Small machine shops want to load lathes and mills, handle light parts and teach operators with one compact six-axis industrial robot arm. They buy through dealers, whose fitters install and repair it on site with hand tools. The arm stands on the cell's floor plate behind a guard, among coolant mist and chips. It reaches through machine doors, so nothing may hang outside it that could snag. It must hold its pose when power fails and know its position when power returns. If the control fails at full speed, the waist must be stopped mechanically.

The maker is a small machine builder with its own machining and fitting shop. One fitter builds each arm, with a hoist.

| Need | Target or limit |
|---|---|
| Volume | 250 a year |
| Payload with gripper | 3 kg, centred up to 50 mm ahead of the tool face and 50 mm to the side |
| Reach, waist axis to wrist centre | 562 mm |
| Waist sweep | at least 270° |
| Speed | waist, shoulder, elbow 330°/s; wrist axes 500°/s |
| Repeatability | ±0.1 mm |
| Mass | at most 85 kg |
| Base in plan, with fixed sockets | at most 240 × 340 mm |
| Forearm width | at most 170 mm |
| Supply from the existing cabinet | 200 V, motors totalling 1,250 W; 24 V for brakes; 5 V for encoders |
| Floor plate | four M10 on a 150 mm square; 8 mm dowels at (82, −56) and (−82, 56) from its centre |
| Tool face | ISO 9409-1-31.5-4-M5 |
| Position kept without power | six months |
| Site repair | any motor or worn drive part changed without unthreading the wiring |
| Works cost without cabinet | €7,000 |
| Tooling | €30,000 in all |

## Design

**What the shoulder has to carry**

The worst static case is the arm stretched out level. I split the reach into 40 mm from waist to shoulder, 250 to the elbow, and 270 along a forearm set 35 above the elbow axis: 40 + 250 + √(270² + 35²) = 562 mm. The tool face lies 95 beyond the wrist centre.

The load at the tool face gives 3 × 9.81 × 0.617 = 18 N m at the shoulder. My estimates of 9.2, 3.6, 4.1 and 1.9 kg for upper arm, elbow, forearm and wrist, drives included, add about 49. The load's 50 mm offset adds 1.5, so the shoulder, J2, must hold about 69 N m.

A 400 W motor gives 1.27 N m at 3000 rpm. Through 80:1 at 75% that is 76 N m, and the reducer is rated at 82. The margin is thin, and it settles the materials. Iron weighs about 2.7 times as much as aluminium, so the links above the shoulder are cast in A356. The base and turret don't load J2, so they are cast iron, which is stiff and cheap. The arm comes to 75 kg.

**Gears without play**

Three arcminutes of play in a planetary gear is 0.5 mm at full reach, five times the allowance. I use strain wave gears on all six axes, each with a crossed roller output bearing. Belts sit only on the input side, where the gear divides their errors by 50 or 80.

**Where the motors go**

A motor in line with each pitch reducer would be simplest. At J5 the reducer seats 47 from the middle, its flange is 7 thick and the motor 95 long. That reaches 149 to one side, and the forearm may be only 170 wide in all. So the motors of J2, J3 and J5 lie across their links beside the joint and drive by belt. The forearm is then 153 over its covers.

J6 has no belt. Its 50 W motor sits on the tool axis inside the wrist body.

The J1 motor could ride in the turret, but the J2 motor already lies across it. I stand it in a box behind the base, 132 from the waist axis. The waist turns ±150° from a zero that looks away from the box, so most of the box lies in the sector the arm never serves.

The J3 motor gives the upper arm its knee. On a straight arm, the 55 radius cheeks round the motor must stay 120 from the shoulder to pass the turret's 65 radius cheeks. That leaves 130 to the elbow. The elbow's sweep of 95 and half the motor take 125, and 5 mm is too little for a wall and clearance. Set back 35° from the line to the shoulder, the motor stands 165 from the elbow and 149 from the shoulder.

**Cables on one side, belts on the other**

Nothing may hang outside, so ten cables have to cross the waist. J1 and J4 get hollow reducers, with acetal tubes through them. Hollow units at the pitch joints too would be tidy, but a size 17 hollow unit weighs 980 g against 455 for the flat cup, and it costs more. I use cup units there, each in the right cheek of a fork. A hollow steel stub in the left cheek carries a support bearing and passes the cables. Their belts run under the right covers, the cables under the left.

Clips, and a tie on the J6 motor, grip the bundle on both sides of each joint from J1 to J5, so it twists on the axis instead of bending. At J1, 150° over about 270 mm is some 560° a metre, so I specify torsion cable.

**Torque and speed, axis by axis**

| Axis | Motor, W | Ratio with belt | Rated, N m | Static need, N m | Top speed, °/s | Motor, rpm |
|---|---|---|---|---|---|---|
| J1 | 400 | 83.3 | 70 | none, upright axis | 375 | 5,210 |
| J2 | 400 | 80 | 76 | 69 | 375 | 5,000 |
| J3 | 200 | 80 | 38 | 27 | 420 | 5,600 |
| J4 | 100 | 62.5 | 11 | 5 | 600 | 6,250 |
| J5 | 100 | 50 | 11 | 5 | 600 | 5,000 |
| J6 | 50 | 50 | 4.8 | 1.5 | 750 | 6,250 |

The motors may turn at 6,500 rpm and total 1,250 W. Each has a spring-applied brake and a multi-turn encoder.

The structure must pass these torques on. At J2, eight M8 screws on a 42 circle carry the 178 N m peak by friction: 178 / (8 × 0.021) = 1.06 kN each. At about 25 kN of preload and a friction of 0.15, each holds 3.75. That preload on a bare M8 head is 25,000 / 69 = 360 MPa, too much for A356, so a 3 mm steel ring lies under the heads. J3, J4 and J5 get rings too.

**Stopping a runaway waist**

The stretched, loaded arm has about 4 kg m² about the waist. At 6.54 rad/s that is 86 J, and the load's offset adds about 4. A steel dog under the turret meets one of two 25 mm polyurethane buffers on a post cast on the base, 2° past the range. With the drive off, I estimate 13 mm of squeeze and 15 kN; a motor still pushing at its 200 N m peak would add some 25 J. The dog's 22 mm horn is loaded 14 mm below its plate: 15,000 × 14 / 1,045 = 200 MPa, which C45 bears. That leaves out the 7 mm plate, its screws and the motor's push: all must be worked out at the full 115 J before release.

The other stops catch an axis jogged too far or sinking with its brake released. They don't take a full-speed run.

**Making 250 a year**

The links and domed covers need eleven casting patterns. Quotes must show whether €30,000 pays for those. It wouldn't pay for dies for links this size. So they are sand-cast, with 1.2° of draft from the parting and 2 mm of stock on the main machined faces. Each side of the upper arm is milled in one setting, shoulder and elbow seats together, which keeps the two axes parallel.

Round parts are turned, mostly from C45. Motor plates, lids and clamp rings are laser-cut. J2 and J3 share their stub, input shaft and pulley. The arm cover and the forearm cover each fit both sides.

**Building and repairing it**

The fitter works upward from the base. At each pitch joint the inner link slides into the fork and the reducer goes in from the right. The clamp ring, output screws and stub follow from the left. J6 is built on the bench. The harness is threaded before J6 goes in and the covers close.

Each belt is tensioned by pulling its motor plate along slots, 1.5 mm each way, with a spring balance. Motors unplug at the body. The encoder cell hangs under a hatch on the base.

The brakes sit in the motors, so with a belt or motor off, up to 19 kg of arm can drop on the fitter. Before slackening the belt of J2 or J3, the fitter therefore locks the reducer's pulley with a hardened 2 mm pin. Two are to come with the arm, but aren't in its parts list yet. The pin slides down a groove that the belt leaves free, into a hole in the input cover. The pulley may stop anywhere and its grooves lie 15° apart, so a single hole would mostly be missed. Seven holes stand 17.1° apart. One is always within 1.1° of a groove, or 0.33 mm, and the pin has 0.5 mm of play each way. The cover's screws would also let it go on turned, so the fitter sets the holes toward the motor, clear of the belt.

Through 80:1 the 69 N m at J2 come down to 0.86, which is 48 N on the pin, 17.8 from the axis. Even 6 mm above its hole that makes 48 × 6 / 0.785 = 367 MPa, which hardened steel bears. The pin is 40 long, so the side cover can't be closed over it. It can't hold a link whose pulley or input shaft comes out, so for those the fitter first lets the joint sink onto its stop with the brake released. Nor can it hold one whose reducer comes out. Then the links beyond come off first, in the reverse order of building, and the fitter holds the last one. At J2 that is the upper arm, 9.2 kg. J4 and J5 have no pin holes, so there the gripper comes off and the wrist is let hang first.

**Check against the brief**

- Payload: not shown yet. J2 is tightest, 69 of 76 N m, on estimated masses and an assumed 75% efficiency. The links must be weighed and J2's efficiency measured before release.
- Reach: met, 562 mm. Waist sweep: met, 300°.
- Speed: the gearing gives 375°/s at the slowest main axes and 600°/s at the slowest wrist axes. To be tested at J2 under load: lifting the stretched arm at 330°/s takes 69 × 5.76 / 0.75 = 530 W from a 400 W motor, so it can do that only in short moves. J3 is at its limit too, with 27 × 5.76 / 0.75 = 207 W from a 200 W motor. Both motors' rms torque over a loading cycle must be worked out first.
- Repeatability: to be tested.
- Mass: met, 75 kg.
- Base in plan: met, 206 × 305 mm over the stop post and sockets.
- Forearm width: met, 153 mm. Nothing hanging outside: met for the arm's own cables, but missed for a gripper's hose. That has no way inside and must be clamped to threads on the links. Before release, an air hose must be added that runs with the harness to the wrist body, and a rotary joint at the tool face to take it past J6. Its fit in the J4 tube has to be tried, and the joint's weight comes off the gripper's 3 kg. The model doesn't yet have the hose or the rotary joint.
- Volume: the processes suit 250 a year; the fitting time is to be tested.
- Supply: met, 1,250 W of motors at 200 V, brakes on 24 V, encoders on 5 V. Floor plate: met, four M10 holes on a 150 mm square and 8 mm dowel holes at (82, −56) and (−82, 56). Tool face: met, four M5 and a 5 mm dowel hole on a 31.5 mm circle.
- Holding the pose: all six axes have brakes; to be tested loaded.
- Position without power: met, 2.4 Ah / 0.25 mA = 9,600 h, or 400 days.
- Waist stop: to be tested at full speed, with the motor still driving.
- Coolant mist: to be tested. The covers have gaskets, but the bottom plate has none and relies on the foot lying tight on the floor plate, so one must be added.
- Site repair: missed for some drive parts. The motors and the belts of J2, J3 and J5 come out with the wiring in place. But the J1 and J4 belts encircle the harness. It also runs through the J1 and J4 reducers, and through the stubs that stand in front of the output screws at J2, J3 and J5. Changing those belts, or any reducer from J1 to J5, means unthreading it. That is the price of cables inside the joints. I see no cheap cure that keeps them there, so I ask the buyer: may fitters unthread the harness for these parts?
- Cost: not costed; parts and hours must be priced before release. Cup reducers, sand castings, laser-cut plates and shared parts serve it.
- Tooling: not costed. Sand patterns in place of dies serve it.

Two weak spots remain. J2 has only about 1.5° behind its backward stop and 0.9° beyond its forward one before castings touch, so its buffers are hard. Their squeeze under a sinking arm has yet to be calculated. And when several joints fold together the links can meet, so the control must keep them apart.

design.py (build123d, millimetres) builds the pieces and their assembly, and ends with product, the parts list, where each made piece names the folder of its shop programs. Its other words: bodies: what moves as one, the first standing still; joins: how the copies of a body hold; joints: a tree, each at 0 in the pose drawn; couples: gears, screws, belts and cables; cables: drawn only; order: each copy with the way it comes from, and how far; show: about six seconds of the product at work; stands: false if it is held, hung or bolted down; mounted: what a wall, door or bench holds; yearly: how many are made in a year; spec: the ratings, loads, sizes and flows of such a product; drives: what moves each axis; tools: tool points with their payload. Part 1 of 4:

FILE: design.py
"""Six-axis industrial arm, 3 kg payload, 562 mm reach.

The links are drawn from the side: X forward, Y up, Z along the pitch axes toward the robot's right.
The belts run under the right-hand covers and the cables under the left-hand ones.
"""

import functools
import math
from collections import namedtuple

from build123d import *


# ---------------------------------------------------------------- axes and pose
SHOULDER_OUT, SHOULDER_HEIGHT = 40, 375  # J2 from J1 and from the floor
UPPER_ARM = 250  # J2 to J3
ELBOW_OFFSET, FOREARM = 35, 270  # J3 to the J4 axis, and along it to the wrist centre
FLANGE_OUT = 95  # wrist centre to the tool face
HEADING, LEAN, RISE = -59, 5, 3  # turret from +x, upper arm back from upright, forearm above level
J1_ZERO = -90  # at its zero the turret looks along -y, away from the motor box
J2_ZERO = 4  # at its zero the upper arm leans this far back
J3_ZERO = 17  # at its zero the forearm stands this far above square to the upper arm

# The controller's ranges from each joint's zero, where the joint stands, its top speed, and rated and peak torque after 55 to 75% gearing.
# The drives limit the peaks to a third of what the output screws hold by friction.
Joint = namedtuple("Joint", "low high now speed rated peak")
JOINTS = {1: Joint(-150, 150, HEADING - J1_ZERO, 375, 70, 200), 2: Joint(-60, 150, J2_ZERO - LEAN, 375, 76, 178), 3: Joint(-110, 75, J3_ZERO + LEAN - RISE, 420, 38, 96),
          4: Joint(-150, 150, 0, 600, 11, 33), 5: Joint(-120, 120, 90 + RISE, 600, 11, 23), 6: Joint(-360, 360, 0, 750, 4.8, 10)}
J2_OVERRUN, WRIST_OVERRUN = 0.5, 2  # degrees from the ends of the range to the stops of J2, and to those of J4 and J5
MASTER_D, MASTER_DEPTH = 4, 7  # reamed holes that one pin lines up, to master J1, J2 and J3; J4 and J5 are mastered against their stop pins

# ---------------------------------------------------------------- general
DRAFT = 1.2  # degrees, from the parting
STOCK = 2  # machining stock on cast faces
LEAD = 0.5  # lead-in chamfer
EDGE_BREAK = 0.3  # milled off the open edges of the castings' faced rims, which are drawn square
FILLET = 3  # inside corners of the cores
SLIP, PRESS = 0.03, 0.008  # off a spigot that slides in; on a bearing's journal (k6) and off its seat (M7)
FLOAT, TAIL_FLOAT = 0.5, 0.2  # axial room behind a support bearing and behind an input shaft's tail bearing
NIP = 0.03  # the seats of the J6 bearing are faced this much short of its measured rings, so that both are clamped
GAP = 0.05  # between the fixed and the moving parts of a bought unit
GASKET, CAST_GASKET, SQUEEZE = 1, 3, 0.2  # gaskets on milled faces and on cast faces, and the share by which they are squeezed
SQUEEZED = GASKET * (1 - SQUEEZE)
CORD, CORD_GROOVE, CORD_WIDTH = 1.5, 1.2, 2.1  # O-rings: cord, depth and width of the groove
PITCH = {2.5: 0.45, 3: 0.5, 4: 0.7, 5: 0.8, 6: 1, 8: 1.25, 10: 1.5}
CLEAR = {2.5: 2.9, 3: 3.4, 4: 4.5, 5: 5.5, 6: 6.6, 8: 9, 10: 11}
HEAD = {2.5: 4.5, 3: 5.5, 4: 7, 5: 8.5, 6: 10, 8: 13, 10: 16}  # ISO 4762
SOCKET = {2.5: 2, 3: 2.5, 4: 3, 5: 4, 6: 5, 8: 6, 10: 8}
BUTTON = {3: (5.7, 1.65, 2), 4: (7.6, 2.2, 2.5)}  # ISO 7380: head, height, socket
SUNK = {8: (17.92, 18.4, 5)}  # ISO 10642: head, countersink, socket
KEYWAY = {2: (1.2, 1), 3: (1.8, 1.4), 5: (3, 2.3)}  # DIN 6885: depth in the shaft and in the hub
SPOT = {2.5: 5, 3: 6, 4: 8, 8: 16, 10: 22}  # counterbores and spot faces

Bore = namedtuple("Bore", "d top bottom fit", defaults=[False])  # a fit is H7 and has a lead-in
Holes = namedtuple("Holes", "m points top depth through", defaults=[False])  # for screws of size m
Reamed = namedtuple("Reamed", "d at top depth through", defaults=[False])  # H7, for a pin
Groove = namedtuple("Groove", "radius middle half width top depth")  # about the origin, half an angle to each side of its middle


def polar(radius, angle, centre=(0, 0)):
    return centre[0] + radius * math.cos(math.radians(angle)), centre[1] + radius * math.sin(math.radians(angle))


def ring(pcd, count, first=0, centre=(0, 0)):
    return [polar(pcd / 2, first + 360 * k / count, centre) for k in range(count)]


def corners(x, y, centre=(0, 0)):
    return [(centre[0] + a * x, centre[1] + b * y) for a, b in ((1, -1), (1, 1), (-1, 1), (-1, -1))]


def rounded(x0, x1, y0, y1, r):
    """A rectangle as an outline. An outline runs anticlockwise round circles (x, y, r); a negative r is a hollow."""
    return [(x1 - r, y0 + r, r), (x1 - r, y1 - r, r), (x0 + r, y1 - r, r), (x0 + r, y0 + r, r)]


def moved(points, centre, angle=0):
    """Points or circles, turned about the origin and carried to a centre."""
    return [(*polar(math.hypot(x, y), math.degrees(math.atan2(y, x)) + angle, centre), *rest) for x, y, *rest in points]


def arcs_of(circles, inset=0):
    """The arcs (x, y, r, first angle, last angle) of an outline drawn in by inset; straight lines join them."""
    def normal(a, b):
        return math.degrees(math.atan2(b[1] - a[1], b[0] - a[0]) - math.acos((a[2] - b[2]) / math.dist(a[:2], b[:2])))

    arcs = []
    for before, here, after in zip(circles[-1:] + circles[:-1], circles, circles[1:] + circles[:1]):
        x, y, r = here
        first, last = normal(before, here), normal(here, after)
        sweep = (last - first) % 360 if r > 0 else -((first - last) % 360)
        if inset > 0 and 0 < r < inset + FILLET + 1:  # a tight corner keeps a radius as it moves in
            tight = min(r, FILLET + 1) + inset
            x, y = polar((r - tight) / math.cos(math.radians(sweep / 2)), first + sweep / 2, (x, y))
            r = tight
        arcs.append((x, y, r - inset, first, first + sweep))
    return arcs


def round_rim(circles, inset, count):
    """Points at even steps round an outline, from the middle of its first arc."""
    path = [polar(r, a + (b - a) * k / 200, (x, y)) for x, y, r, a, b in arcs_of(circles, inset) for k in range(201)]
    path = path[100:] + path[:101]
    step, points, due = sum(map(math.dist, path, path[1:])) / count, [], 0
    for a, b in zip(path, path[1:]):
        length = math.dist(a, b)
        while due < length and len(points) < count:
            points.append(tuple(round(p + (q - p) * due / length, 1) for p, q in zip(a, b)))
            due += step
        due -= length
    return points


# ---------------------------------------------------------------- bought drive parts
# AC servo motors with a 24 V spring-applied brake and a 17-bit multi-turn encoder; their sockets lie plug behind the mounting face
Motor = namedtuple("Motor", "watts frame length flange pilot pcd screw screws shaft reach key plug grams")
MOTOR_400 = Motor(400, 60, 112, 7, 50, 70, 5, 4, 14, 30, 5, 78, 1700)
MOTOR_200 = Motor(200, 60, 96, 7, 50, 70, 5, 4, 14, 30, 5, 62, 1300)
MOTOR_100 = Motor(100, 40, 95, 4, 30, 46, 4, 2, 8, 25, 3, 61, 650)
MOTOR_50 = Motor(50, 40, 82, 4, 30, 46, 4, 2, 8, 11.5, 2, 12, 520)  # ordered with a short shaft
BRAKE_LENGTH, ENCODER_LENGTH, MOTOR_PILOT, MOTOR_SHOULDER = 26, 15, 2.5, 3
POWER_D, SIGNAL_D, BUS_D, WIRE_D = {400: 5, 200: 5, 100: 4, 50: 4}, 4, 6, 2.5  # cables
# Angled plugs. The power plug's nose is narrower and longer than the encoder plug's round one, so neither enters the other's socket.
PLUG_WIDTH, PLUG_LENGTH, PLUG_PROUD, PLUG_DEPTH, POWER_NOSE, ENCODER_NOSE, PLUG_PLAY = 9, 12, 5.5, 4, (8, 6), 7.5, 0.06
LATCH_WIDTH, LATCH_THICK, LATCH_GAP, LATCH_BARB, LATCH_LIP, LATCH_ROOT = 4, 0.8, 0.8, 0.4, 2, 1.2
TIE_WIDTH, TIE_THICK, TIE_HEAD, TIE_BEHIND = 3.6, 1.1, 5, 22  # holds the J6 leads to their motor

# Two dowels clock each reducer, one in its flange and one in its output; out is how far they stand out of the piece that they are pressed into
Pin = namedtuple("Pin", "d length out kind", defaults=["Dowel"])
LARGE_PIN, SMALL_PIN = Pin(5, 12, 5, "Diamond pin"), Pin(3, 8, 4, "Diamond pin")
DIAMOND_LAND, DIAMOND_ANGLE = {5: 0.8, 3: 0.5}, 60  # the head bears on two lands only, so that its distance from the reducer's pilot may be 0.1 out
ROLL_STOP, WRIST_STOP = Pin(5, 24, 8), Pin(4, 18, 11)  # the flange dowels of J4 and J5 run on into a groove of the next link, as its stop
STOP_PIN_ROOM = 0.1  # those two take blows and stay round, so the castings' holes for them are this much wider

# Hollow strain wave units: z = 0 is the flange's seat, the output looks up
Hollow = namedtuple("Hollow", "size ratio od flange pcd screw body depth out_z input_z bore shaft out out_pcd out_screw input input_pcd input_screw pin out_pin grams")
HOLLOW_32 = Hollow(32, 50, 147, 11, 132, 5, 115, 32.5, 25, -39.5, 36, 44, 97, 72, 5, 54, 45, 4, LARGE_PIN, LARGE_PIN, (3060, 900, 400))
HOLLOW_17 = Hollow(17, 50, 84, 7, 74, 3, 64, 28.5, 20, -35.5, 19, 24, 54, 40, 3, 32, 25.5, 3, ROLL_STOP, SMALL_PIN, (680, 200, 100))
HOLLOW_SCREWS, HOLLOW_INPUT_SCREWS, HOLLOW_PROUD = 12, 6, 3.5

# Cup-type strain wave units with a crossed roller bearing: z = 0 is the flange's seat, the output looks down
Cup = namedtuple("Cup", "size ratio od flange pcd screws screw pilot reach out disc out_pcd out_screws out_screw spigot pin out_pin grams")
CUP_25 = Cup(25, 80, 107, 10, 96, 10, 5, 86, 36, 73, 16, 42, 8, 8, 72, LARGE_PIN, LARGE_PIN, (830, 550, 120))
CUP_20 = Cup(20, 80, 93, 10, 82, 8, 5, 72, 28, 58, 12, 32, 8, 6, 58, LARGE_PIN, LARGE_PIN, (590, 310, 80))
FLAT_17 = Cup(17, 50, 80, 7, 73, 8, 3, 64, 14, 52, 7.5, 25, 6, 4, 52, WRIST_STOP, SMALL_PIN, (260, 150, 45))
CUP_PROUD, CUP_SEAL = 2.5, 4  # the output stands out of the housing; the O-ring's bore over the spigot's

Bearing = namedtuple("Bearing", "name d od width ridge", defaults=[0])
B686, B688 = Bearing("686", 6, 13, 5), Bearing("688", 8, 16, 5)
B6800, B6901 = Bearing("6800", 10, 19, 5), Bearing("6901", 12, 24, 6)
B6805, B6810 = Bearing("6805", 25, 37, 7), Bearing("6810", 50, 65, 7, 2)
ROLLER = Bearing("crossed roller", 25, 41, 8, 2)
INNER_RING = 0.32  # the inner ring's share of a bearing's section
Seal = namedtuple("Seal", "d od width")
LARGE_SEAL, SMALL_SEAL, TOOL_SEAL = Seal(12, 22, 7), Seal(10, 17, 3), Seal(30, 37, 4)  # DIN 3760 A; the two narrow ones are type G

# HTD belts: pitch, width, pitch line over the pulley, back, groove width and depth
Tooth = namedtuple("Tooth", "pitch width over back groove deep")
HTD5, HTD3 = Tooth(5, 9, 0.57, 1.1, 3, 2.2), Tooth(3, 6, 0.38, 0.8, 2, 1.3)
GROOVE_FLARE = 10  # degrees a side
BELT_TOOTH = [(0.2, 0.88), (0.4, 0.5), (0.45, 0)]  # half a tooth, in groove widths and depths
Belt = namedtuple("Belt", "tooth length wheel pinion")  # teeth on the reducer's pulley and on the motor's
BELT_1, BELT_2, BELT_3 = Belt(HTD5, 425, 40, 24), Belt(HTD5, 380, 24, 24), Belt(HTD5, 450, 24, 24)
BELT_4, BELT_5 = Belt(HTD3, 225, 40, 32), Belt(HTD3, 300, 30, 30)
PINION_FLANGE, PINION_PLAY, PINION_SCREW = 1.2, 1.4, 4


def pitch_radius(tooth, teeth):
    return teeth * tooth.pitch / math.tau


def centres(belt):
    """The distance between the pulleys at which the belt is taut."""
    a, b = pitch_radius(belt.tooth, belt.wheel), pitch_radius(belt.tooth, belt.pinion)
    straight = belt.length - math.pi * (a + b)
    return (straight + math.sqrt(straight**2 - 8 * (a - b) ** 2)) / 4


# ---------------------------------------------------------------- made drive parts
# Input side of a cup unit; heights from the top of its flange. tail and main are the shaft's bearings.
Input = namedtuple("Input", "tail main seal spigot rim cover boss hub seat wheel_from wheel_to sink key key_length screw")
LARGE_INPUT = Input(B688, B6901, LARGE_SEAL, 2.5, 4, 7, 11, -20, 10, 11.5, 22.5, 0, 3, 8, 4)
SMALL_INPUT = Input(B686, B6800, SMALL_SEAL, 2, 4, 4, 6.5, -12, 8, 7, 15, 1, 2, 6, 3)
COLLAR, BOSS_D, END_TAP, END_PLAY = 1.5, 42, 8, 0.3
HOLD_D, HOLD_DEPTH, HOLDS, HOLD_MIDDLE = 2.1, 8, 7, 239  # holes in the large input covers, on the motor's side, for a 2 mm pin that locks the pulley while its belt is off
WASHER_D, WASHER = {3: 10, 4: 12}, 1  # under the shafts' end screws and the stop pin's keeper
LOCK_D, LOCK = 7, 1.2  # DIN 7980 M4
WHEEL_PLAY = 2  # a reducer's pulley is this much wider than its belt

# Hollow stub that carries the far side of a pitch joint and lets the cables through; lengths from its seat
Stub = namedtuple("Stub", "bearing flange thick pcd screws screw pilot_length shoulder journal bore")
LARGE_STUB = Stub(B6810, 86, 4, 76, 6, 4, 8, 54.5, 11.5, 42)
SMALL_STUB = Stub(B6805, 54, 3, 46, 4, 3, 4.5, 28.5, 8, 19)
BUSH_BORE, BUSH_FLANGE, BUSH_LIP, BUSH_LENGTH, BUSH_BARB = 16, 27, 1.2, 18, 0.5  # lines the small stub

# A pitch joint across Z: half the width of the inner link; the fork's inner face, seats and rim; the web on the output,
# and the steel ring on it that lets the screws be tightened fully without sinking into the aluminium
Pitch = namedtuple("Pitch", "unit input stub tongue fork seat rim web ring")
J2 = Pitch(CUP_25, LARGE_INPUT, LARGE_STUB, 44, 46.5, 55, 88, 10, 3)
J3 = Pitch(CUP_20, LARGE_INPUT, LARGE_STUB, 46.5, 49, 58, 86, 5.5, 2)
J5 = Pitch(FLAT_17, SMALL_INPUT, SMALL_STUB, 39.5, 42, 47, 62, 7, 1.5)

# Cable tube through a hollow unit; heights from the output face
Tube = namedtuple("Tube", "od bore length spigot flange web mouth")
WAIST_TUBE, ROLL_TUBE = Tube(33, 29, 80, 50, 56, 10, 44), Tube(17, 14, 68, 30, 33, 7, 24)
TUBE_FLANGE = 2

# Slotted motor plates, round the motor's axis; slide is the direction of the slots
Plate = namedtuple("Plate", "motor outline thick screw points slide")
PLATE_1 = Plate(MOTOR_400, rounded(-32, 32, -46, 46, 8), 5, 6, corners(14, 39), 0)
PLATE_2 = Plate(MOTOR_400, [(42, -23, 8), (42, 22, 8), (20, 42, 8), (-9, 42, 8), (-25, 25, 5), (-25, -25, 6)], 5, 5, [(41, -20), (41, 20), (16, 41), (-8, 41)], 63)
PLATE_3 = Plate(MOTOR_200, [(24, -24, 8), (36, 8, 8), (20, 42, 8), (-20, 42, 8), (-36, 8, 8), (-24, -24, 8)], 5, 4, [(38, 8), (16, 41), (-16, 41), (-38, 8)], 90)
PLATE_4 = Plate(MOTOR_100, [(16, -16, 6), (16, 16, 6), (-27, 13, 8), (-36, 0, 8), (-27, -13, 8)], 4, 4, [(-27, -13), (-27, 13), (-36, 0)], 0)
PLATE_5 = Plate(MOTOR_100, [(28, -8, 7), (28, 8, 7), (16, 16, 6), (-16, 16, 6), (-28, 8, 7), (-28, -8, 7), (-16, -16, 6), (16, -16, 6)], 4, 4, corners(28, 8), 0)
TRAVEL, PLATE_ROOM, WINDOW_ROOM = 1.5, 2, 3  # belt tensioning each way; room round a plate and round a motor
WAIST_RISE, SMALL_RISE = 23, 20  # from the motor's face to the middle of its belt: J1; J4 and J5

TRUNK_CLIP, ARM_CLIP, ELBOW_CLIP, WRIST_CLIP = 15, 13, 11, 9  # bores of the nylon P-clips, for M4, that squeeze 10, 8, 6 and 4 cables
BATTERY_CLIP, BATTERY_SPREAD = 13, 14.3  # its bore, and how far the cell spreads it
CLIP_BAND, CLIP_WIDTH, CLIP_TAB, CLIP_EAR, CLIP_BOSS = 1.2, 10, 2, 6.5, 14

# ---------------------------------------------------------------- base: z up, the motor box toward +y
BASE_D, BASE_HEIGHT = 175, 200
FOOT, FOOT_HEIGHT, FOOT_CORNER = 182, 16, 14
ANCHORS = Holes(10, corners(75, 75), FOOT_HEIGHT - 2, FOOT_HEIGHT - 2)  # spot-faced, and bolted to the cell's floor plate
ANCHOR_ROOM = 28  # the flutes in the box's walls leave room for an ISO 7089 washer and a socket
DOWEL_D, DOWELS = 8, [(82, -56), (-82, 56)]
BASE_ROOM, BASE_DECK = rounded(-53, 53, -53, 53, 8), 163
J1_SEAT = 187
BOX_HALF, BOX_END, BOX_HEIGHT, BOX_WALL, BOX_FLOOR, BOX_ROOF = 66, 190, 169, 14.5, 10, 157
J1_MOTOR, J1_MOTOR_FACE, LEDGE = (0, centres(BELT_1)), 124.5, 112
HATCH, HATCH_SEAT, HATCH_FROM = rounded(-49, 49, 96, 168, 9), 167, 89
HATCH_COVER, HATCH_THICK = rounded(-64, 64, 90, 187, 6), 4
HATCH_TAPS = Holes(4, corners(58, 37, (0, 139)), HATCH_SEAT, 8)
PORT, PANEL, PANEL_Z = rounded(-51, 51, -40, 40, 8), rounded(-64, 64, -53, 53, 6), 62
PANEL_TAPS = Holes(4, [(x, y) for x in (-57, 0, 57) for y in (-46.5, 46.5)], 0, 8)
PANEL_THICK, EARTH = 4, (12, -30)
Socket = namedtuple("Socket", "size pins at flange holes shell back")
X1, X2 = Socket(28, 37, (-30, 0), 50.8, 39.7, 44.5, 38), Socket(20, 17, (35, 22), 38.1, 29.4, 31.8, 26)  # MIL-DTL-5015
SOCKET_FLANGE, SOCKET_FRONT, SOCKET_BACK = 2.5, 18, 12
FLOOR_D, FLOOR_THICK, FLOOR_RECESS = 160, 4, 6.5
BASE_EARTH, EARTH_SLOT = Holes(4, [(63, 0)], -FLOOR_RECESS - 8, 8), 12  # in a bare slot above the bottom plate
FLOOR_TAPS = Holes(4, corners(71, 20), -FLOOR_RECESS, 8)
SERVICE_AT, SERVICE_PORT, SERVICE_COVER = (141, 62), rounded(-47, 47, -29, 29, 5), rounded(-58, 58, -42, 42, 6)  # carries the board
SERVICE_TAPS = Holes(4, [(x, y) for x in (-40, 0, 40) for y in (-35.5, 35.5)], 0, 8)
BOARD, BOARD_THICK, STANDOFF_D, STANDOFF = (88, 52), 1.6, 4.2, 10
BOARD_HOLES, BOARD_CORNER = corners(39.5, 21.5), 3
BOARD_ENCODERS = [(x, y) for y in (-14, 1) for x in (21, 0, -21)]  # headers for J1 to J6
BOARD_TRUNK, BOARD_BATTERY, HEADER_HEIGHT = (-22, 16), (24, 16), 6
BRACKET_WIDTH, BRACKET_HEIGHT, BRACKET_FOOT, BRACKET_THICK = 30, 98, 32, 4
BRACKET_HOLES, BRACKET_CLIP = [(-8, 23), (8, 23)], (-6, 90)
BATTERY_D, BATTERY_LENGTH, BATTERY_AT = 14.5, 50.5, (-38, 139)  # ER14505
# The waist stop: the dog under the turret meets a buffer on either flank of the post at 152 each way. Stretched out with its load
# at full speed the arm brings 86 J, which a buffer takes in 13 mm and at 15 kN: 90 MPa in the post's root, 200 in the dog's horn.
POST, POST_OUT, POST_RELIEF = rounded(168, 210, -22, 22, 4), 115, 12  # seen from -x
STOP_RADIUS, STOP_TILT, STOP_Z = 102, 15, 187  # each buffer lies along the horn's path, this many degrees from the post
BUFFER_D, BUFFER_LENGTH, BUFFER_STUD, STUD_LENGTH = 25, 25, 6, 8
J1_MASTER = 98  # from the axis to the holes in the post and in the turret's tooth, which line up at -90

# ---------------------------------------------------------------- turret: origin on the floor
SHOULDER, SHOULDER_R = (SHOULDER_OUT, SHOULDER_HEIGHT), 65
TURRET_BOTTOM, TURRET_RIM, TURRET_LEFT_RIM = 209, 10, 19
TURRET_SIDE = [(56, TURRET_BOTTOM + 8, 8), (157, 262, -97), (*SHOULDER, SHOULDER_R), (84, 246, 150), (-58, TURRET_BOTTOM + 8, 8)]
SKIRT = [(0, 204), (87, 204), (87, 219), (85, 221.5), (58, 233), (0, 233)]  # radius, height
LUG, TOOTH, LUG_HALF = rounded(80, 109, TURRET_BOTTOM, 221, 3), rounded(91, 105, 202, 216, 3), 9
DOG_SEAT, DOG_THICK, DOG_PAD, HORN_D, HORN_END = 208, 7, 49, 22, 176  # under the left cheek
DOG_TAPS = Holes(8, [(36, -75), (-36, -75)], -DOG_SEAT, TURRET_BOTTOM + TURRET_LEFT_RIM - DOG_SEAT, True)  # seen from below
DOG = [(*DOG_TAPS.points[0], HORN_D / 2), (0, 0, -72), (*DOG_TAPS.points[1], HORN_D / 2), (0, -STOP_RADIUS, HORN_D / 2)]
DECK, DECK_THICK, DECK_LIP = 297, 6, rounded(58, 90, 280, 300, 3)  # the floor of the fork
DECK_OPENING, DECK_FLATS, DECK_COVER, DECK_FILLET, LID_THICK = 83, 79, rounded(-54, 54, -45, 45, 16), 2, 2.5
DECK_TAPS = Holes(4, corners(31, 37), DECK, 2 * DECK_THICK, True)
J1_FACE = J1_SEAT + HOLLOW_32.out_z
TURRET_ROOM = rounded(-53, 44, J1_FACE + WAIST_TUBE.web + STOCK, DECK - DECK_THICK, 6)
J2_MOTOR = polar(-centres(BELT_2), PLATE_2.slide, SHOULDER)
TURRET_CLIP_AT, HARNESS_Z = (29, 306), 76  # where the harness runs under the left covers
J2_STOP, J2_STOP_RADIUS, J2_STOP_ANGLE = Pin(10, 18, 9.5), 52, 225  # a pin in the left cheek
KEEPER_OFF, KEEPER_SPOT = 8.5, 14  # a screw beside it, whose washer keeps it from creeping out
J2_GROOVE, J2_BUFFER_D, J2_BUFFER_THICK = 12, 16, 8  # it runs in a groove of the tongue, between two hard buffers that hold the arm clear of deck and base
J2_MASTER = (59, 100)  # radius and angle of the hole in the left rim, under the gasket

# ---------------------------------------------------------------- upper arm: origin on J2
ELBOW_AXIS, CHEEK_R, CHEEK_ANGLE, ARM_RIM = (0, UPPER_ARM), 55, 55, 8
KNEE = polar(-centres(BELT_3), CHEEK_ANGLE, ELBOW_AXIS)  # the J3 motor lies across it
ARM_SIDE = [(*ELBOW_AXIS, CHEEK_R), (*KNEE, CHEEK_R)]
TONGUE, TONGUE_EDGE, TONGUE_WALL = [(0, 0, SHOULDER_R), (*polar(2, CHEEK_ANGLE, KNEE), 38)], 4, 8
CROTCH_R, CROTCH_BACK = 64, 8  # the root of the fork
ARM_LUG, ARM_LUG_TO = moved(rounded(48, 64, -20, -3, 4), ELBOW_AXIS, CHEEK_ANGLE - 90), 64  # the forward stop of J3
BACK_LUG = moved(rounded(-65, -48, -41, -21, 4), ELBOW_AXIS, CHEEK_ANGLE - 90)  # its backward stop
J3_MASTER = [(58.5, -12)]  # the hole in the forward lug
HOSE_SCREW, HOSE_BOSS, HOSE_DEPTH, ARM_HOSE = 8, 20, 12, polar(71, 92)  # plugged threads, here and in the elbow, for the user's hose clamps or valve
ARM_CLIP_AT = polar(72, CHEEK_ANGLE, KNEE)

# ---------------------------------------------------------------- elbow housing: origin on J3
ELBOW_FRONT, ELBOW_TOP, ELBOW_BOTTOM, ELBOW_BACK, ELBOW_EDGE, ELBOW_WALL = 59, 80, 90, 77, 9, 5
CROWN, DRUM = (60 - ELBOW_BACK, ELBOW_TOP - 60, 60), (65 - ELBOW_BACK, -22, 65)  # the flat back passes turret and base as J2 leans out
ELBOW_SIDE = [(ELBOW_FRONT - 15, -67, 15), (ELBOW_FRONT - 15, ELBOW_TOP - 15, 15), CROWN, DRUM, (0, 60 - ELBOW_BOTTOM, 60)]
ELBOW_SPLIT, CAP_SEAT, CAP_BOSS = -45, 8, 13  # the rear cover
CAP_TAPS = Holes(4, corners(36.5, 60, (0, -2)), -ELBOW_SPLIT, 9)
NOSE_D, J4_SEAT = 86, 84
J4_TILT, J4_MOTOR_FACE = 9, 26.5  # the motor lies below the axis, a little to the left
J4_MOTOR = polar(centres(BELT_4), J4_TILT - 90, (0, ELBOW_OFFSET))  # seen from the front
ELBOW_MARK, MARK_HALF = rounded(50, 68, -33, -5, 3), 6  # the J4 zero mark
J3_STOP, STOP_SCREW, STOP_D, STOP_DEPTH = polar(67.5, 28), 8, 20, 17  # a buffer on a screw's head meets the lugs on the right cheek
ELBOW_HOSE = (9, 58)
ELBOW_CLIP_AT = (-17, 39)  # seen from behind

# ---------------------------------------------------------------- forearm: origin at the wrist centre
FOREARM_SIDE, FOREARM_RIM = [(0, 0, 51), (-160, 13, 36), (-160, -13, 36)], 8
BELL_END, BELL_BORE, BELL_DEPTH, ROOT = -199, 89, 25, -70
J4_FACE = J4_SEAT + HOLLOW_17.out_z - FOREARM
# x, half height, half width and corner radius of the body between the cheeks, and of the room in it
FOREARM_ROWS = [(BELL_END, 49, 49, 48), (-180, 49, 49, 48), (-160, 48.5, 51, 42), (-140, 47, 54, 29), (-120, 45.5, 56, 18), (-100, 45, 56, 14), (-84, 44, 56, 14), (ROOT, 40, 56, 14)]
FOREARM_ROOM = [(J4_FACE + ROLL_TUBE.web + STOCK, 39, 37, 32), (-140, 40.5, 38, 22), (-120, 39.5, 38, 10), (-100, 39, 38, 6), (ROOT - 11, 37, 38, 6)]
FOREARM_WINDOW = rounded(-152, -83, -28, 28, 10)  # into the left tray
FOREARM_MARK = rounded(BELL_END + 1, -186, -67, -46, 3)
ROOT_OPENING, ROOT_CAP, ROOT_RECESS = 52, 70, 4  # lets the driver reach the J4 screws
ROOT_TAPS = Holes(3, ring(61, 4, 45), ROOT - ROOT_RECESS, 7, True)
J5_MOTOR, J5_MOTOR_FACE, FOREARM_CLIP_AT, WRIST_HARNESS_Z = (-centres(BELT_5), 0), 45, (-66, 18), 60
ROLL_RING = 2  # the steel ring under the J4 screws
STOP_GROOVE, GROOVE_ROOM = 8, 0.5  # width of the grooves for the stop pins of J4 and J5, and the room under the pins
J5_MARK, NOTCH_D, NOTCH_DEPTH, NOTCH_LENGTH = -48, 4, 1, 10  # notches in the left cheek and the barrel line up with the tool square to the forearm

# ---------------------------------------------------------------- wrist: J6 heights run from the wrist centre to the tool
WRIST_R, WRIST_WALL, WRIST_FLARE = 40, 4, [(40, 12), (41, 20), (44, 28), (47.5, 34), (48, 37)]  # radius, z
NECK_D, NECK_END, NECK_BORE, NECK_BORE_FROM = 75, 49, 58, 24
PAD, PAD_FACE = [(0, 0, 9), (-12, -41, 6), (12, -41, 6)], 41.5  # seen from the front
PLUG_TAPS = Holes(8, [(0, 0), (0, -39)], PAD_FACE, 15, True)
NECK_TAPS = Holes(3, ring(66, 6, 30), NECK_END, 9)
J6_MOTOR_FACE, ADAPTER_FROM, ADAPTER_TO, J6_FLANGE_D, J6_FLANGE_TO = 50, 46, 54, 73, 57.5
ADAPTER_ROOM, ADAPTER_SPIGOT, ADAPTER_PLATE, MOTOR_CORD = 54.5, 52, 5.5, 33
SPLINE_OD, SPLINE_FROM, SPLINE_TO, J6_TEETH, J6_RATIO = 50, 57.5, 62, 35.6, 50  # flat cup component set 14
SPLINE_TAPS = Holes(3, ring(44, 6, 15), -SPLINE_TO, 6.5)  # the heads lie between the tips of the motor's screws
CUP_BOTTOM, CUP_BOSS, CUP_BOSS_THICK, CUP_BORE, CUP_ROOM = 68.5, 23, 2, 11, 38
CLAMP_D, CLAMP_THICK, CUP_WASHER = 29, 2, 1
ROLLER_FROM = CUP_BOTTOM + CLAMP_THICK
ROLLER_TO = ROLLER_FROM + ROLLER.width
HUB_TAPS = Holes(3, ring(17, 6), -ROLLER_FROM, 8)
J6_BODY_D, BEAD_D, BEAD_FROM, BEAD_TO, BEAD_EDGE = 55, 59.5, 76, 88.5, 2.5
BEAD_SPIGOT, BEAD_PLAY = 2, 0.1  # the cap's spigot in the bearing's bore centres its seal
BEAD_SEAM = ROLLER_TO + BEAD_SPIGOT
BEAD_TAPS = Holes(2.5, ring(48.5, 8, 22.5), BEAD_SEAM, 6)
TOOL_SEAL_TO = ROLLER_TO + TOOL_SEAL.width + 0.5
TOOL_D, TOOL_FROM, TOOL_RECESS, TOOL_RECESS_DEPTH = 40, TOOL_SEAL_TO + 0.5, 20, 4  # ISO 9409-1-31.5-4-M5; its holes are blind
TOOL_TAPS = Holes(5, ring(31.5, 4, 45), FLANGE_OUT, 7)
TOOL_DOWEL = Reamed(5, (31.5 / 2, 0), FLANGE_OUT, 7)
J6_MASTER = Reamed(MASTER_D, (25, 0), BEAD_TO, 5)  # a two-pin gauge spans this hole in the cap and the tool's dowel hole

# ---------------------------------------------------------------- side covers
Cover = namedtuple("Cover", "outline rim height bevel wall screw")
TURRET_COVER = Cover(TURRET_SIDE, TURRET_RIM, 13, 16, 6, 4)
ARM_COVER = Cover([(centres(BELT_3), 0, CHEEK_R), (0, 0, CHEEK_R)], ARM_RIM, 14, 14, 5, 3)
FOREARM_COVER = Cover(FOREARM_SIDE, FOREARM_RIM, 13.5, 14, 3.5, 3)
COVER_SCREWS, COVER_SEAT, COVER_TAP, GASKET_INSET = 8, 3, 8, 0.6

# ---------------------------------------------------------------- where the links stand
TURRET = Rot(0, 0, HEADING) * Rot(90, 0, 0)
ARM = TURRET * Pos(*SHOULDER) * Rot(0, 0, LEAN)
ELBOW = ARM * Pos(*ELBOW_AXIS) * Rot(0, 0, RISE - LEAN)
FORE = ELBOW * Pos(FOREARM, ELBOW_OFFSET)
WRIST = FORE * Rot(0, 0, -RISE)

# The sides of a piece: each frame's z looks out of that side
RIGHT, LEFT = Location(), Rot(180, 0, 0)
TOP, UNDER = Rot(-90, 0, 0), Rot(90, 0, 0)
FRONT, BACK = Location(Plane((0, 0, 0), (0, 0, -1), (1, 0, 0))), Location(Plane((0, 0, 0), (0, 0, 1), (-1, 0, 0)))
PANEL_SIDE = Location(Plane((0, BOX_END, PANEL_Z), (-1, 0, 0), (0, 1, 0)))
SERVICE_SIDE = Location(Plane((-BOX_HALF, *SERVICE_AT), (0, 0, 1), (-1, 0, 0)))


def from_left(points):
    return [(x, -y, *rest) for x, y, *rest in points]


# ================================================================ features
def outline(circles, inset=0, z=0):
    arcs = [[Vector(*polar(r, angle, (x, y)), z) for angle in (a, (a + b) / 2, b)] for x, y, r, a, b in arcs_of(circles, inset)]
    edges = []
    for arc, following in zip(arcs, arcs[1:] + arcs[:1]):
        edges += [Edge.make_three_point_arc(*arc), Edge.make_line(arc[-1], following[0])]
    return Face(Wire(edges))


def end_edges(solid):
    levels = solid.edges().group_by(Axis.Z)
    return levels[0] + levels[-1]


def prism(circles, z0, z1, inset=0, edge=0):
    """An outline between two heights, with round edges if it is a core."""
    solid = Solid.extrude(outline(circles, inset, min(z0, z1)), (0, 0, abs(z1 - z0)))
    return solid.fillet(edge, end_edges(solid)) if edge else solid


def slab(circles, half, inset=0, edge=0, stock=0):
    """A cast outline, true to size at z = +-half and drafted from the parting at z = 0."""
    slope = math.tan(math.radians(DRAFT))
    solid = Solid.make_loft([outline(circles, inset + slope * (abs(z) - half), z).outer_wire() for z in (-half - stock, 0, half + stock)], ruled=True)
    return solid.fillet(edge, end_edges(solid)) if edge else solid


def dome(circles, inset, bevel, height, z=0):
    """An outline that rises and draws in along a soft bevel."""
    turns = [math.radians(angle) for angle in (0, 16, 29, 41, 53, 65, 78)]
    rise = [math.sin(t) ** 1.35 / math.sin(turns[-1]) ** 1.35 for t in turns]
    draw = [(1 - math.cos(t) ** 1.35) / (1 - math.cos(turns[-1]) ** 1.35) for t in turns]
    return Solid.make_loft([outline(circles, inset + bevel * d + 0.05 * height * r, z + height * r).outer_wire() for r, d in zip(rise, draw)])


def lofted(rows):
    """A smooth body along X through rounded sections."""
    return Solid.make_loft([(FRONT * outline(rounded(-w, w, -h, h, r), z=x)).outer_wire() for x, h, w, r in rows])


def broken(profile):
    """The corners of a profile as one point, a chamfer's two or an arc's three. A corner (radius, z, size) has a chamfer, or a radius if the size is negative."""
    points = []
    for before, (r, z, *edge), after in zip(profile[-1:] + profile[:-1], profile, profile[1:] + profile[:1]):
        here = Vector(r, 0, z)
        a, b = [(Vector(p[0], 0, p[1]) - here).normalized() for p in (before, after)]
        size, half = edge[0] if edge else 0, math.radians(a.get_angle(b)) / 2
        if size < 0:
            reach = -size / math.tan(half)
            points.append([here + a * reach, here - (a + b).normalized() * size * (1 / math.sin(half) - 1), here + b * reach])
        else:
            points.append([here + a * size, here + b * size] if size else [here])
    return points


def half_section(profile):
    """The face in XZ that a turned piece is revolved from."""
    points, edges = broken(profile), []
    for corner, following in zip(points, points[1:] + points[:1]):
        if len(corner) > 1:
            edges.append(Edge.make_three_point_arc(*corner) if len(corner) == 3 else Edge.make_line(*corner))
        if (following[0] - corner[-1]).length > 1e-6:
            edges.append(Edge.make_line(corner[-1], following[0]))
    return Face(Wire(edges))


def turned(profile):
    return Solid.revolve(half_section(profile), 360, Axis.Z)


def post(d, z0, z1, at=(0, 0)):
    return Solid.make_cylinder(d / 2, abs(z1 - z0), Plane((*at, min(z0, z1))))


def cut_bores(bores, at=(0, 0), side=RIGHT):
    """Bores on one axis in the part being built."""
    for d, top, bottom, fit in bores:
        mouth = [(d / 2 + LEAD, top), (d / 2, top - LEAD)] if fit else [(d / 2, top)]
        add(side * Pos(*at) * turned([(0, top), *mouth, (d / 2, bottom), (0, bottom)]), mode=Mode.SUBTRACT)


def cut_taps(holes, side=RIGHT):
    """Tapped holes in the part being built; a blind one is drilled three pitches deeper."""
    r, core, drilled = holes.m / 2, (holes.m - PITCH[holes.m]) / 2, holes.depth + 3 * PITCH[holes.m]
    end = [(0, -holes.depth)] if holes.through else [(core, -holes.depth), (core, -drilled), (0, -drilled - 0.36 * core)]
    hole = turned([(0, 0), (r, 0), (r, -holes.depth), *end])
    add([side * Pos(x, y, holes.top) * hole for x, y in holes.points], mode=Mode.SUBTRACT)


def cut_clear(holes, side=RIGHT):
    """Clearance holes in the part being built."""
    add([side * post(CLEAR[holes.m], holes.top, holes.top - holes.depth, at) for at in holes.points], mode=Mode.SUBTRACT)


def cut_reamed(hole, side=RIGHT):
    """A reamed hole in the part being built; a blind one is drilled 1 deeper."""
    r, core, drilled = hole.d / 2, hole.d / 2 - 0.1, hole.depth + 1
    end = [(0, -hole.depth)] if hole.through else [(core, -hole.depth), (core, -drilled), (0, -drilled - 0.36 * core)]
    add(side * Pos(*hole.at, hole.top) * turned([(0, 0), (r, 0), (r, -hole.depth), *end]), mode=Mode.SUBTRACT)


def cut_groove(groove, side=RIGHT):
    """A round-ended groove along an arc, in the part being built."""
    first, last = groove.middle - groove.half, groove.middle + groove.half
    path = Edge.make_three_point_arc(*[(*polar(groove.radius, angle), groove.top) for angle in (first, groove.middle, last)])
    add(side * Solid.extrude(Face(Wire([path]).offset_2d(groove.width / 2)), (0, 0, -groove.depth)), mode=Mode.SUBTRACT)


def stop_groove(n, radius, middle, pin, top, depth):
    """The groove in which a pin stops joint n just past both ends of its range."""
    return Groove(radius, middle, JOINTS[n].high + WRIST_OVERRUN - math.degrees((STOP_GROOVE - pin.d) / 2 / radius), STOP_GROOVE, top, depth)


def cut_spots(points, d, top, floor, side=RIGHT):
    """Spot faces and counterbores in the part being built."""
    add([side * post(d, top, floor, at) for at in points], mode=Mode.SUBTRACT)


# ---------------------------------------------------------------- the seats of a pitch joint, each seen from its own side
def pin_places(unit):
    """Where a reducer's dowels stand, each between two screws: in its flange, and in its output."""
    if isinstance(unit, Hollow):
        return (0, unit.pcd / 2), (0, unit.out_pcd / 2)
    return polar(unit.pcd / 2, 180 / unit.screws), polar(unit.out_pcd / 2 + 5, 180 / unit.out_screws)


def unit_dowel(j, at):
    return Reamed(j.unit.pin.d + (STOP_PIN_ROOM if j.unit.pin is WRIST_STOP else 0), moved(pin_places(j.unit), at)[0], j.seat, j.seat - j.fork, True)


def output_dowel(j):
    return Reamed(j.unit.out_pin.d, pin_places(j.unit)[1], output_face(j), j.web + STOCK, True)


def unit_seat(j):
    return [Bore(j.unit.od + 1, j.rim, j.seat), Bore(j.unit.pilot, j.seat, j.fork, True)]


def unit_taps(j, at):
    return Holes(j.unit.screw, ring(j.unit.pcd, j.unit.screws, 0, at), j.seat, j.seat - j.fork, True)


def stub_seat(j):
    return [Bore(j.stub.flange + 2, j.seat + STOCK + 1, j.seat), Bore(j.stub.bearing.od + 1, j.seat, j.fork, True)]


def stub_taps(j, at):
    return Holes(j.stub.screw, ring(j.stub.pcd, j.stub.screws, 180 / j.stub.screws, at), j.seat, j.seat - j.fork, True)


def output_face(j):
    return j.seat - j.unit.reach


def output_seat(j):
    step = output_face(j) + CUP_PROUD - 0.5
    return [Bore(j.unit.pilot + 3, j.tongue + 1, step), Bore(j.unit.out, step, output_face(j), True)]


def output_holes(j):
    return Holes(j.unit.out_screw, ring(j.unit.out_pcd, j.unit.out_screws), output_face(j), j.web + STOCK)


def bearing_floor(j):
    return j.seat - j.stub.journal - j.stub.bearing.width - FLOAT


def bearing_seat(j):
    """The seat in which the support bearing floats, the way for the output screws behind it, and the face for their ring."""
    od, floor, heads = j.stub.bearing.od, bearing_floor(j), j.web - output_face(j)
    return [Bore(od + 8, j.tongue + 1, j.tongue - 0.5), Bore(od, j.tongue - 0.5, floor, True), Bore(od - 3, floor, floor - 7), Bore(od - 3.2, heads + STOCK + 1, heads)]


def cover_taps(cover, top, centre=(0, 0), angle=0):
    return Holes(cover.screw, moved(round_rim(cover.outline, cover.screw / 2 + 3, COVER_SCREWS), centre, angle), top, COVER_TAP)


def plate_taps(plate, at, angle, top, depth=9):
    return Holes(plate.screw, moved(plate.points, at, angle), top, depth)


def window(motor, at, angle=0):
    half = motor.frame / 2 + WINDOW_ROOM
    return moved(rounded(-half, half, -half, half, 6), at, angle)


def clip_ear(clip):
    """From the bundle's axis to the clip's screw."""
    return clip / 2 + CLIP_EAR


def clip_tap(clip, at, angle, harness_z):
    """The hole for a clip that holds the harness at a point; its ear points along the angle."""
    return Holes(4, [polar(clip_ear(clip), angle, at)], harness_z - clip / 2 - CLIP_BAND, 8)


def mirrored(holes):
    return holes._replace(points=from_left(holes.points))


def seen_from_left(point):
    return from_left([point])[0]


def cut_fork_seats(j, at, cover):
    """The reducer's seat in the right cheek, the stub's in the left, and the cover screws in both rims."""
    cut_bores(unit_seat(j), at)
    cut_taps(unit_taps(j, at))
    cut_reamed(unit_dowel(j, at))
    cut_taps(cover)
    cut_bores(stub_seat(j), seen_from_left(at), LEFT)
    cut_taps(mirrored(stub_taps(j, at)), LEFT)
    cut_taps(mirrored(cover), LEFT)


def cut_tongue_seats(j):
    """The seats of the reducer's output and of the support bearing in the link that lies in the fork."""
    cut_bores(output_seat(j))
    cut_clear(output_holes(j))
    cut_reamed(output_dowel(j))
    cut_bores(bearing_seat(j), side=LEFT)


def fork_cores(j, circles, rims, at):
    """The two trays and the cored bores of a fork."""
    trays = [prism(circles, side * (j.seat + STOCK), side * (j.rim + 10), rim, FILLET) for side, rim in zip((1, -1), rims)]
    return [*trays, post(j.unit.pilot - 2 * STOCK, j.fork - 1, j.rim, at), post(j.stub.bearing.od + 1 - 2 * STOCK, 1 - j.fork, -j.rim, at)]


def tongue_cores(j):
    """The cored pocket for the reducer and the cored bore for the bearing."""
    return [post(j.unit.out - 2 * STOCK, output_face(j) + STOCK, j.tongue + 4), post(j.stub.bearing.od - 3 - 2 * STOCK, 0, -j.tongue - 4)]


# ================================================================ base
J1_SEATS = [Bore(HOLLOW_32.od + 2, BASE_HEIGHT, J1_SEAT), Bore(HOLLOW_32.body, J1_SEAT, J1_SEAT - HOLLOW_32.depth - 2, True)]
J1_TAPS = Holes(HOLLOW_32.screw, ring(HOLLOW_32.pcd, HOLLOW_SCREWS, 15), J1_SEAT, 11)
J1_DRAINS, DRAIN_ROOM = J1_TAPS.points[1::3], 20  # four are drilled right through the deck: they clamp the casting for milling
J1_PLATE_TAPS = plate_taps(PLATE_1, J1_MOTOR, -90, J1_MOTOR_FACE, J1_MOTOR_FACE - LEDGE)._replace(through=True)
EARTH_WAY = [(BASE_EARTH.points[0][0] - 20, 0), *BASE_EARTH.points]
J1_DOWEL = Reamed(HOLLOW_32.pin.d, pin_places(HOLLOW_32)[0], J1_SEAT, HOLLOW_32.pin.out + 1)
POST_HOLE = Reamed(MASTER_D, (-J1_MASTER, 0), BASE_HEIGHT, MASTER_DEPTH)
POST_FLOOR, BUFFER_TAP = STOP_Z - BUFFER_D / 2 - 1.5, Holes(BUFFER_STUD, [(0, 0)], 0, STUD_LENGTH + 1.5)
POST_FLANKS = [moved([(radius, side * (POST_RELIEF - BUFFER_LENGTH) / 2) for radius in (STOP_RADIUS - BUFFER_D / 2, POST_OUT + POST_RELIEF)], (0, 0), 180 + side * STOP_TILT) for side in (1, -1)]
BUFFER_SEATS = [Rot(0, 0, 180 + side * STOP_TILT) * Pos(STOP_RADIUS, -side * BUFFER_LENGTH / 2, STOP_Z) * way for side, way in ((1, TOP), (-1, UNDER))]


def across(y0, y1, z0, z1, half, drafted):
    """A block across X whose drafted sides (y0, y1, z0, z1) draw in from the parting at x = 0."""
    def section(x):
        a, b, c, d = (abs(x) * math.tan(math.radians(DRAFT)) * k for k in drafted)
        return Wire.make_polygon([(x, y0 + a, z0 + c), (x, y1 - b, z0 + c), (x, y1 - b, z1 - d), (x, y0 + a, z1 - d)])

    return Solid.make_loft([section(x) for x in (-half, 0, half)], ruled=True)


def base_skin(stock=0):
    with BuildPart() as foot:
        add(across(-FOOT / 2, FOOT / 2, -2 * stock, FOOT_HEIGHT + 1, FOOT / 2, (1, 1, 0, 1)))
        fillet([e for e in foot.edges().filter_by(Axis.Z) if abs(e.center().X) > 1], FOOT_CORNER)
    with BuildPart() as box:
        add(across(0, BOX_END, -2 * stock, BOX_HEIGHT + 1.5, BOX_HALF, (0, 0, 0, 1)))
        fillet([e for e in box.edges().filter_by(Axis.Y).group_by(Axis.Z)[-2]], FILLET)
        add([post(ANCHOR_ROOM, FOOT_HEIGHT - 2, BASE_HEIGHT, at) for at in ANCHORS.points], mode=Mode.SUBTRACT)
    with BuildPart() as skin:
        r, top = BASE_D / 2, BASE_HEIGHT + 2 * stock
        add(turned([(0, 5), (r + 2, 5), (r + 2, FOOT_HEIGHT + 1.5), (r, FOOT_HEIGHT + 5), (r, top), (0, top)]))
        add(BACK * dome(POST, 0, 1, POST_OUT - r + 5, r - 5))
        add(across(-FOOT, FOOT, -FOOT, top, FOOT, (0, 0, 0, bool(stock))), mode=Mode.INTERSECT)
        add([foot.part, box.part])
    return skin.part


def base_core():
    half = BOX_HALF - BOX_WALL
    tunnel = rounded(-half, half, 0, BOX_END - BOX_WALL, 8)
    with BuildPart() as core:
        add(prism(BASE_ROOM, -12, BASE_DECK, edge=FILLET))
        add(prism(tunnel, BOX_FLOOR, LEDGE, edge=FILLET))
        add(prism(tunnel, J1_MOTOR_FACE + STOCK, BOX_ROOF, edge=FILLET))
        add(prism(window(MOTOR_400, J1_MOTOR), LEDGE - 1, BOX_ROOF - 1))
        add(prism(HATCH, BOX_ROOF - FILLET - 1, BOX_HEIGHT + 10))
        add([PANEL_SIDE * prism(PORT, -BOX_WALL - 10, 5), SERVICE_SIDE * prism(SERVICE_PORT, -BOX_WALL - 6, 5)])
        add([post(DRAIN_ROOM, -12, BASE_DECK, at) for at in J1_DRAINS])
        add(post(HOLLOW_32.body - 3 * STOCK, BASE_DECK - 1, BASE_HEIGHT))
        add(post(HOLLOW_32.od + 2 - 3 * STOCK, J1_SEAT + STOCK, BASE_HEIGHT + 12))
    return core.part


def make_base():
    with BuildPart() as base:
        add(base_skin())
        add(base_core(), mode=Mode.SUBTRACT)
        cut_bores(J1_SEATS)
        cut_taps(J1_TAPS)
        cut_reamed(J1_DOWEL)
        cut_spots(J1_DRAINS, J1_TAPS.m - PITCH[J1_TAPS.m], J1_SEAT, BASE_DECK)
        with Locations((0, HATCH_FROM, HATCH_SEAT)):
            Box(FOOT, FOOT, 10, align=(Align.CENTER, Align.MIN, Align.MIN), mode=Mode.SUBTRACT)
        cut_taps(HATCH_TAPS)
        add(prism(moved(PLATE_1.outline, J1_MOTOR, -90), J1_MOTOR_FACE, J1_MOTOR_FACE + 5, -PLATE_ROOM), mode=Mode.SUBTRACT)
        cut_taps(J1_PLATE_TAPS)
        add([prism([(*at, POST_RELIEF / 2) for at in flank], POST_FLOOR, BASE_HEIGHT) for flank in POST_FLANKS], mode=Mode.SUBTRACT)
        for seat in BUFFER_SEATS:
            cut_taps(BUFFER_TAP, seat)
        cut_reamed(POST_HOLE)
        cut_spots(ANCHORS.points, SPOT[ANCHORS.m], FOOT_HEIGHT + 2, ANCHORS.top)
        cut_clear(ANCHORS)
        cut_spots(DOWELS, DOWEL_D, FOOT_HEIGHT + 2, 0)
        cut_bores([Bore(FLOOR_D + 1, 0, -FLOOR_RECESS)], side=LEFT)
        cut_taps(FLOOR_TAPS, LEFT)
        add(LEFT * prism([(*at, EARTH_SLOT / 2) for at in EARTH_WAY], 0, BASE_EARTH.top), mode=Mode.SUBTRACT)
        cut_taps(BASE_EARTH, LEFT)
        cut_taps(PANEL_TAPS, PANEL_SIDE)
        cut_taps(SERVICE_TAPS, SERVICE_SIDE)
    return base.part


# ================================================================ turret
def tube_seat(unit, tube, face):
    """The seats of a hollow unit's output and of its cable tube; face is the output's height, seen from the unit."""
    step = face + 2
    return [Bore(unit.out, step, face, True), Bore(tube.flange + 0.5, face, face - TUBE_FLANGE), Bore(tube.spigot, face - TUBE_FLANGE, face - tube.web - STOCK, True)]


def hollow_holes(unit, tube, face):
    return Holes(unit.out_screw, ring(unit.out_pcd, HOLLOW_SCREWS, 15), face, tube.web + STOCK)


def hollow_dowel(unit, tube, face, way):
    """way is -1 if the link's seat is seen upside down."""
    return Reamed(unit.out_pin.d, (0, way * unit.out_pcd / 2), face, tube.web + STOCK, True)


TURRET_SEATS = [Bore(HOLLOW_32.body + 5, 6 - TURRET_BOTTOM, 2 - J1_FACE), *tube_seat(HOLLOW_32, WAIST_TUBE, -J1_FACE)]
TURRET_HOLES = hollow_holes(HOLLOW_32, WAIST_TUBE, -J1_FACE)
PIN_GRIP, PIN_VENT = 0.01, 2.5  # the turret's pin is tight in a blind seat, with a hole behind it for the air and a punch

TURRET_DOWEL = hollow_dowel(HOLLOW_32, WAIST_TUBE, -J1_FACE, -1)._replace(d=LARGE_PIN.d - PIN_GRIP, depth=LARGE_PIN.length - LARGE_PIN.out, through=False)
TURRET_HEADS = Bore(DECK_OPENING, J1_FACE + WAIST_TUBE.web + 4, J1_FACE + WAIST_TUBE.web)
TURRET_TAPS = cover_taps(TURRET_COVER, J2.rim)
J2_PLATE_TAPS = plate_taps(PLATE_2, J2_MOTOR, 0, J2.seat, 11)._replace(through=True)
TURRET_CLIP_TAP = clip_tap(TRUNK_CLIP, TURRET_CLIP_AT, 180, HARNESS_Z)
TOOTH_HOLE = Reamed(MASTER_D, (J1_MASTER, 0), 8 - TURRET_BOTTOM, 21, True)
DOG_FACE = rounded(-DOG_PAD - 4, DOG_PAD + 4, -J2.rim - 10, -27, 10)  # the dog's pad is milled all over, from the reducer's room out to the left rim
J2_STOP_HOLE = Reamed(J2_STOP.d, seen_from_left(polar(J2_STOP_RADIUS, J2_STOP_ANGLE, SHOULDER)), J2.seat + STOCK, J2.seat + STOCK - J2.fork, True)
KEEPER_TAP = Holes(4, [seen_from_left(polar(J2_STOP_RADIUS + KEEPER_OFF, J2_STOP_ANGLE, SHOULDER))], J2.seat, J2.seat - J2.fork, True)
RIM_HOLE = Reamed(MASTER_D, seen_from_left(polar(*J2_MASTER, SHOULDER)), J2.rim, J2.rim - J2.fork, True)


def turret_skin(stock=0):
    with BuildPart() as skin:
        add(TOP * turned(SKIRT))
        add(slab(rounded(-150, 150, TURRET_BOTTOM, DECK, 5), J2.rim), mode=Mode.INTERSECT)
        add(slab(TURRET_SIDE, J2.rim, stock=stock))
        add([slab(LUG, LUG_HALF, edge=2), slab(TOOTH, LUG_HALF - 1, edge=2)])
        add(slab(rounded(-DOG_PAD, DOG_PAD, DOG_SEAT - STOCK, TURRET_BOTTOM + 6, 2), J2.rim, stock=stock).split(Plane.XY, Keep.BOTTOM))
    return skin.part


def turret_gap():
    with BuildPart() as gap:
        add(prism(rounded(-110, 140, DECK, 480, 10), -J2.fork, J2.fork, edge=DECK_FILLET))
        add(prism(DECK_LIP, -J2.rim, J2.rim), mode=Mode.SUBTRACT)
    return gap.part


def deck_opening():
    """Round, with a flat toward each cheek, which leaves the gasket its land."""
    with BuildSketch() as opening:
        Circle(DECK_OPENING / 2)
        Rectangle(DECK_OPENING + 1, DECK_FLATS, mode=Mode.INTERSECT)
    return opening.face()


def turret_core():
    with BuildPart() as core:
        add(fork_cores(J2, TURRET_SIDE, (TURRET_RIM, TURRET_LEFT_RIM), SHOULDER))
        add(prism(TURRET_ROOM, -J2.seat - 10, J2.fork - 2, edge=FILLET))
        add(prism(window(MOTOR_400, J2_MOTOR), 0, J2.seat + 8))
        add(TOP * Pos(0, 0, DECK + 1) * Solid.extrude(deck_opening(), (0, 0, -DECK_THICK - 5)))
        add(TOP * post(WAIST_TUBE.spigot - 2 * STOCK, TURRET_BOTTOM - 8, J1_FACE + 16))
        add(post(CLIP_BOSS, -J2.seat, -TURRET_CLIP_TAP.top - STOCK, TURRET_CLIP_TAP.points[0]), mode=Mode.SUBTRACT)
    return core.part


def cut_clip_seat(tap):
    cut_spots(from_left(tap.points), CLIP_BOSS + 2, tap.top + STOCK, tap.top, LEFT)
    cut_taps(mirrored(tap), LEFT)


def make_turret():
    with BuildPart() as turret:
        add(turret_skin())
        add(turret_gap(), mode=Mode.SUBTRACT)
        add(turret_core(), mode=Mode.SUBTRACT)
        cut_fork_seats(J2, SHOULDER, TURRET_TAPS)
        add(prism(moved(PLATE_2.outline, J2_MOTOR), J2.seat, J2.rim, -PLATE_ROOM), mode=Mode.SUBTRACT)
        cut_taps(J2_PLATE_TAPS)
        cut_clip_seat(TURRET_CLIP_TAP)
        cut_bores(TURRET_SEATS, side=UNDER)
        cut_clear(TURRET_HOLES, UNDER)
        cut_reamed(TURRET_DOWEL, UNDER)
        cut_spots([TURRET_DOWEL.at], PIN_VENT, TURRET_DOWEL.top, TURRET_DOWEL.top - WAIST_TUBE.web - STOCK, UNDER)
        cut_reamed(TOOTH_HOLE, UNDER)
        add(UNDER * prism(DOG_FACE, -DOG_SEAT, 5 - DOG_SEAT), mode=Mode.SUBTRACT)
        cut_taps(DOG_TAPS, UNDER)
        cut_reamed(J2_STOP_HOLE, LEFT)
        cut_spots(KEEPER_TAP.points, KEEPER_SPOT, J2.seat + STOCK, J2.seat, LEFT)
        cut_taps(KEEPER_TAP, LEFT)
        cut_reamed(RIM_HOLE, LEFT)
        cut_bores([TURRET_HEADS], side=TOP)
        cut_taps(DECK_TAPS, TOP)
    return turret.part


DOG_HOLES = Holes(DOG_TAPS.m, DOG_TAPS.points, DOG_THICK, DOG_THICK)


def make_stop_dog():
    """z = 0 is its seat on the turret; the horn hangs along +Z."""
    with BuildPart() as dog:
        extrude(outline(DOG), DOG_THICK)
        with BuildSketch(Plane.XY.offset(DOG_THICK)):
            with Locations((0, -STOP_RADIUS)):
                Circle(HORN_D / 2)
        extrude(amount=DOG_SEAT - DOG_THICK - HORN_END)
        with Locations([(*at, DOG_THICK) for at in DOG_HOLES.points]):
            CounterSinkHole(CLEAR[DOG_HOLES.m] / 2, SUNK[DOG_HOLES.m][1] / 2, DOG_THICK, 90)
    return dog.part


# ================================================================ upper arm
ARM_TAPS = cover_taps(ARM_COVER, J3.rim, KNEE, CHEEK_ANGLE)
J3_PLATE_TAPS = plate_taps(PLATE_3, KNEE, CHEEK_ANGLE - 90, J3.seat, 13)._replace(through=True)
ARM_CLIP_TAP = clip_tap(ARM_CLIP, ARM_CLIP_AT, CHEEK_ANGLE + 90, HARNESS_Z)
ARM_HOSE_TAP = Holes(HOSE_SCREW, [ARM_HOSE], J2.tongue, HOSE_DEPTH, True)
J2_REACH = (JOINTS[2].high - JOINTS[2].low) / 2 + J2_OVERRUN + 2 * math.degrees(math.asin((J2_STOP.d + J2_BUFFER_D) / 4 / J2_STOP_RADIUS))
TONGUE_GROOVE = Groove(J2_STOP_RADIUS, J2_ZERO - J2_STOP_ANGLE - (JOINTS[2].high + JOINTS[2].low) / 2, J2_REACH, J2_GROOVE, J2.tongue, J2_BUFFER_THICK)  # seen from the left
J2_BUFFERS = [polar(J2_STOP_RADIUS, TONGUE_GROOVE.middle + side * J2_REACH) for side in (1, -1)]
TONGUE_HOLE = Reamed(MASTER_D, polar(J2_MASTER[0], J2_ZERO - J2_MASTER[1]), J2.tongue, MASTER_DEPTH)
LUG_HOLE = Reamed(MASTER_D, moved(J3_MASTER, ELBOW_AXIS, CHEEK_ANGLE - 90)[0], ARM_LUG_TO, ARM_LUG_TO - J3.fork, True)
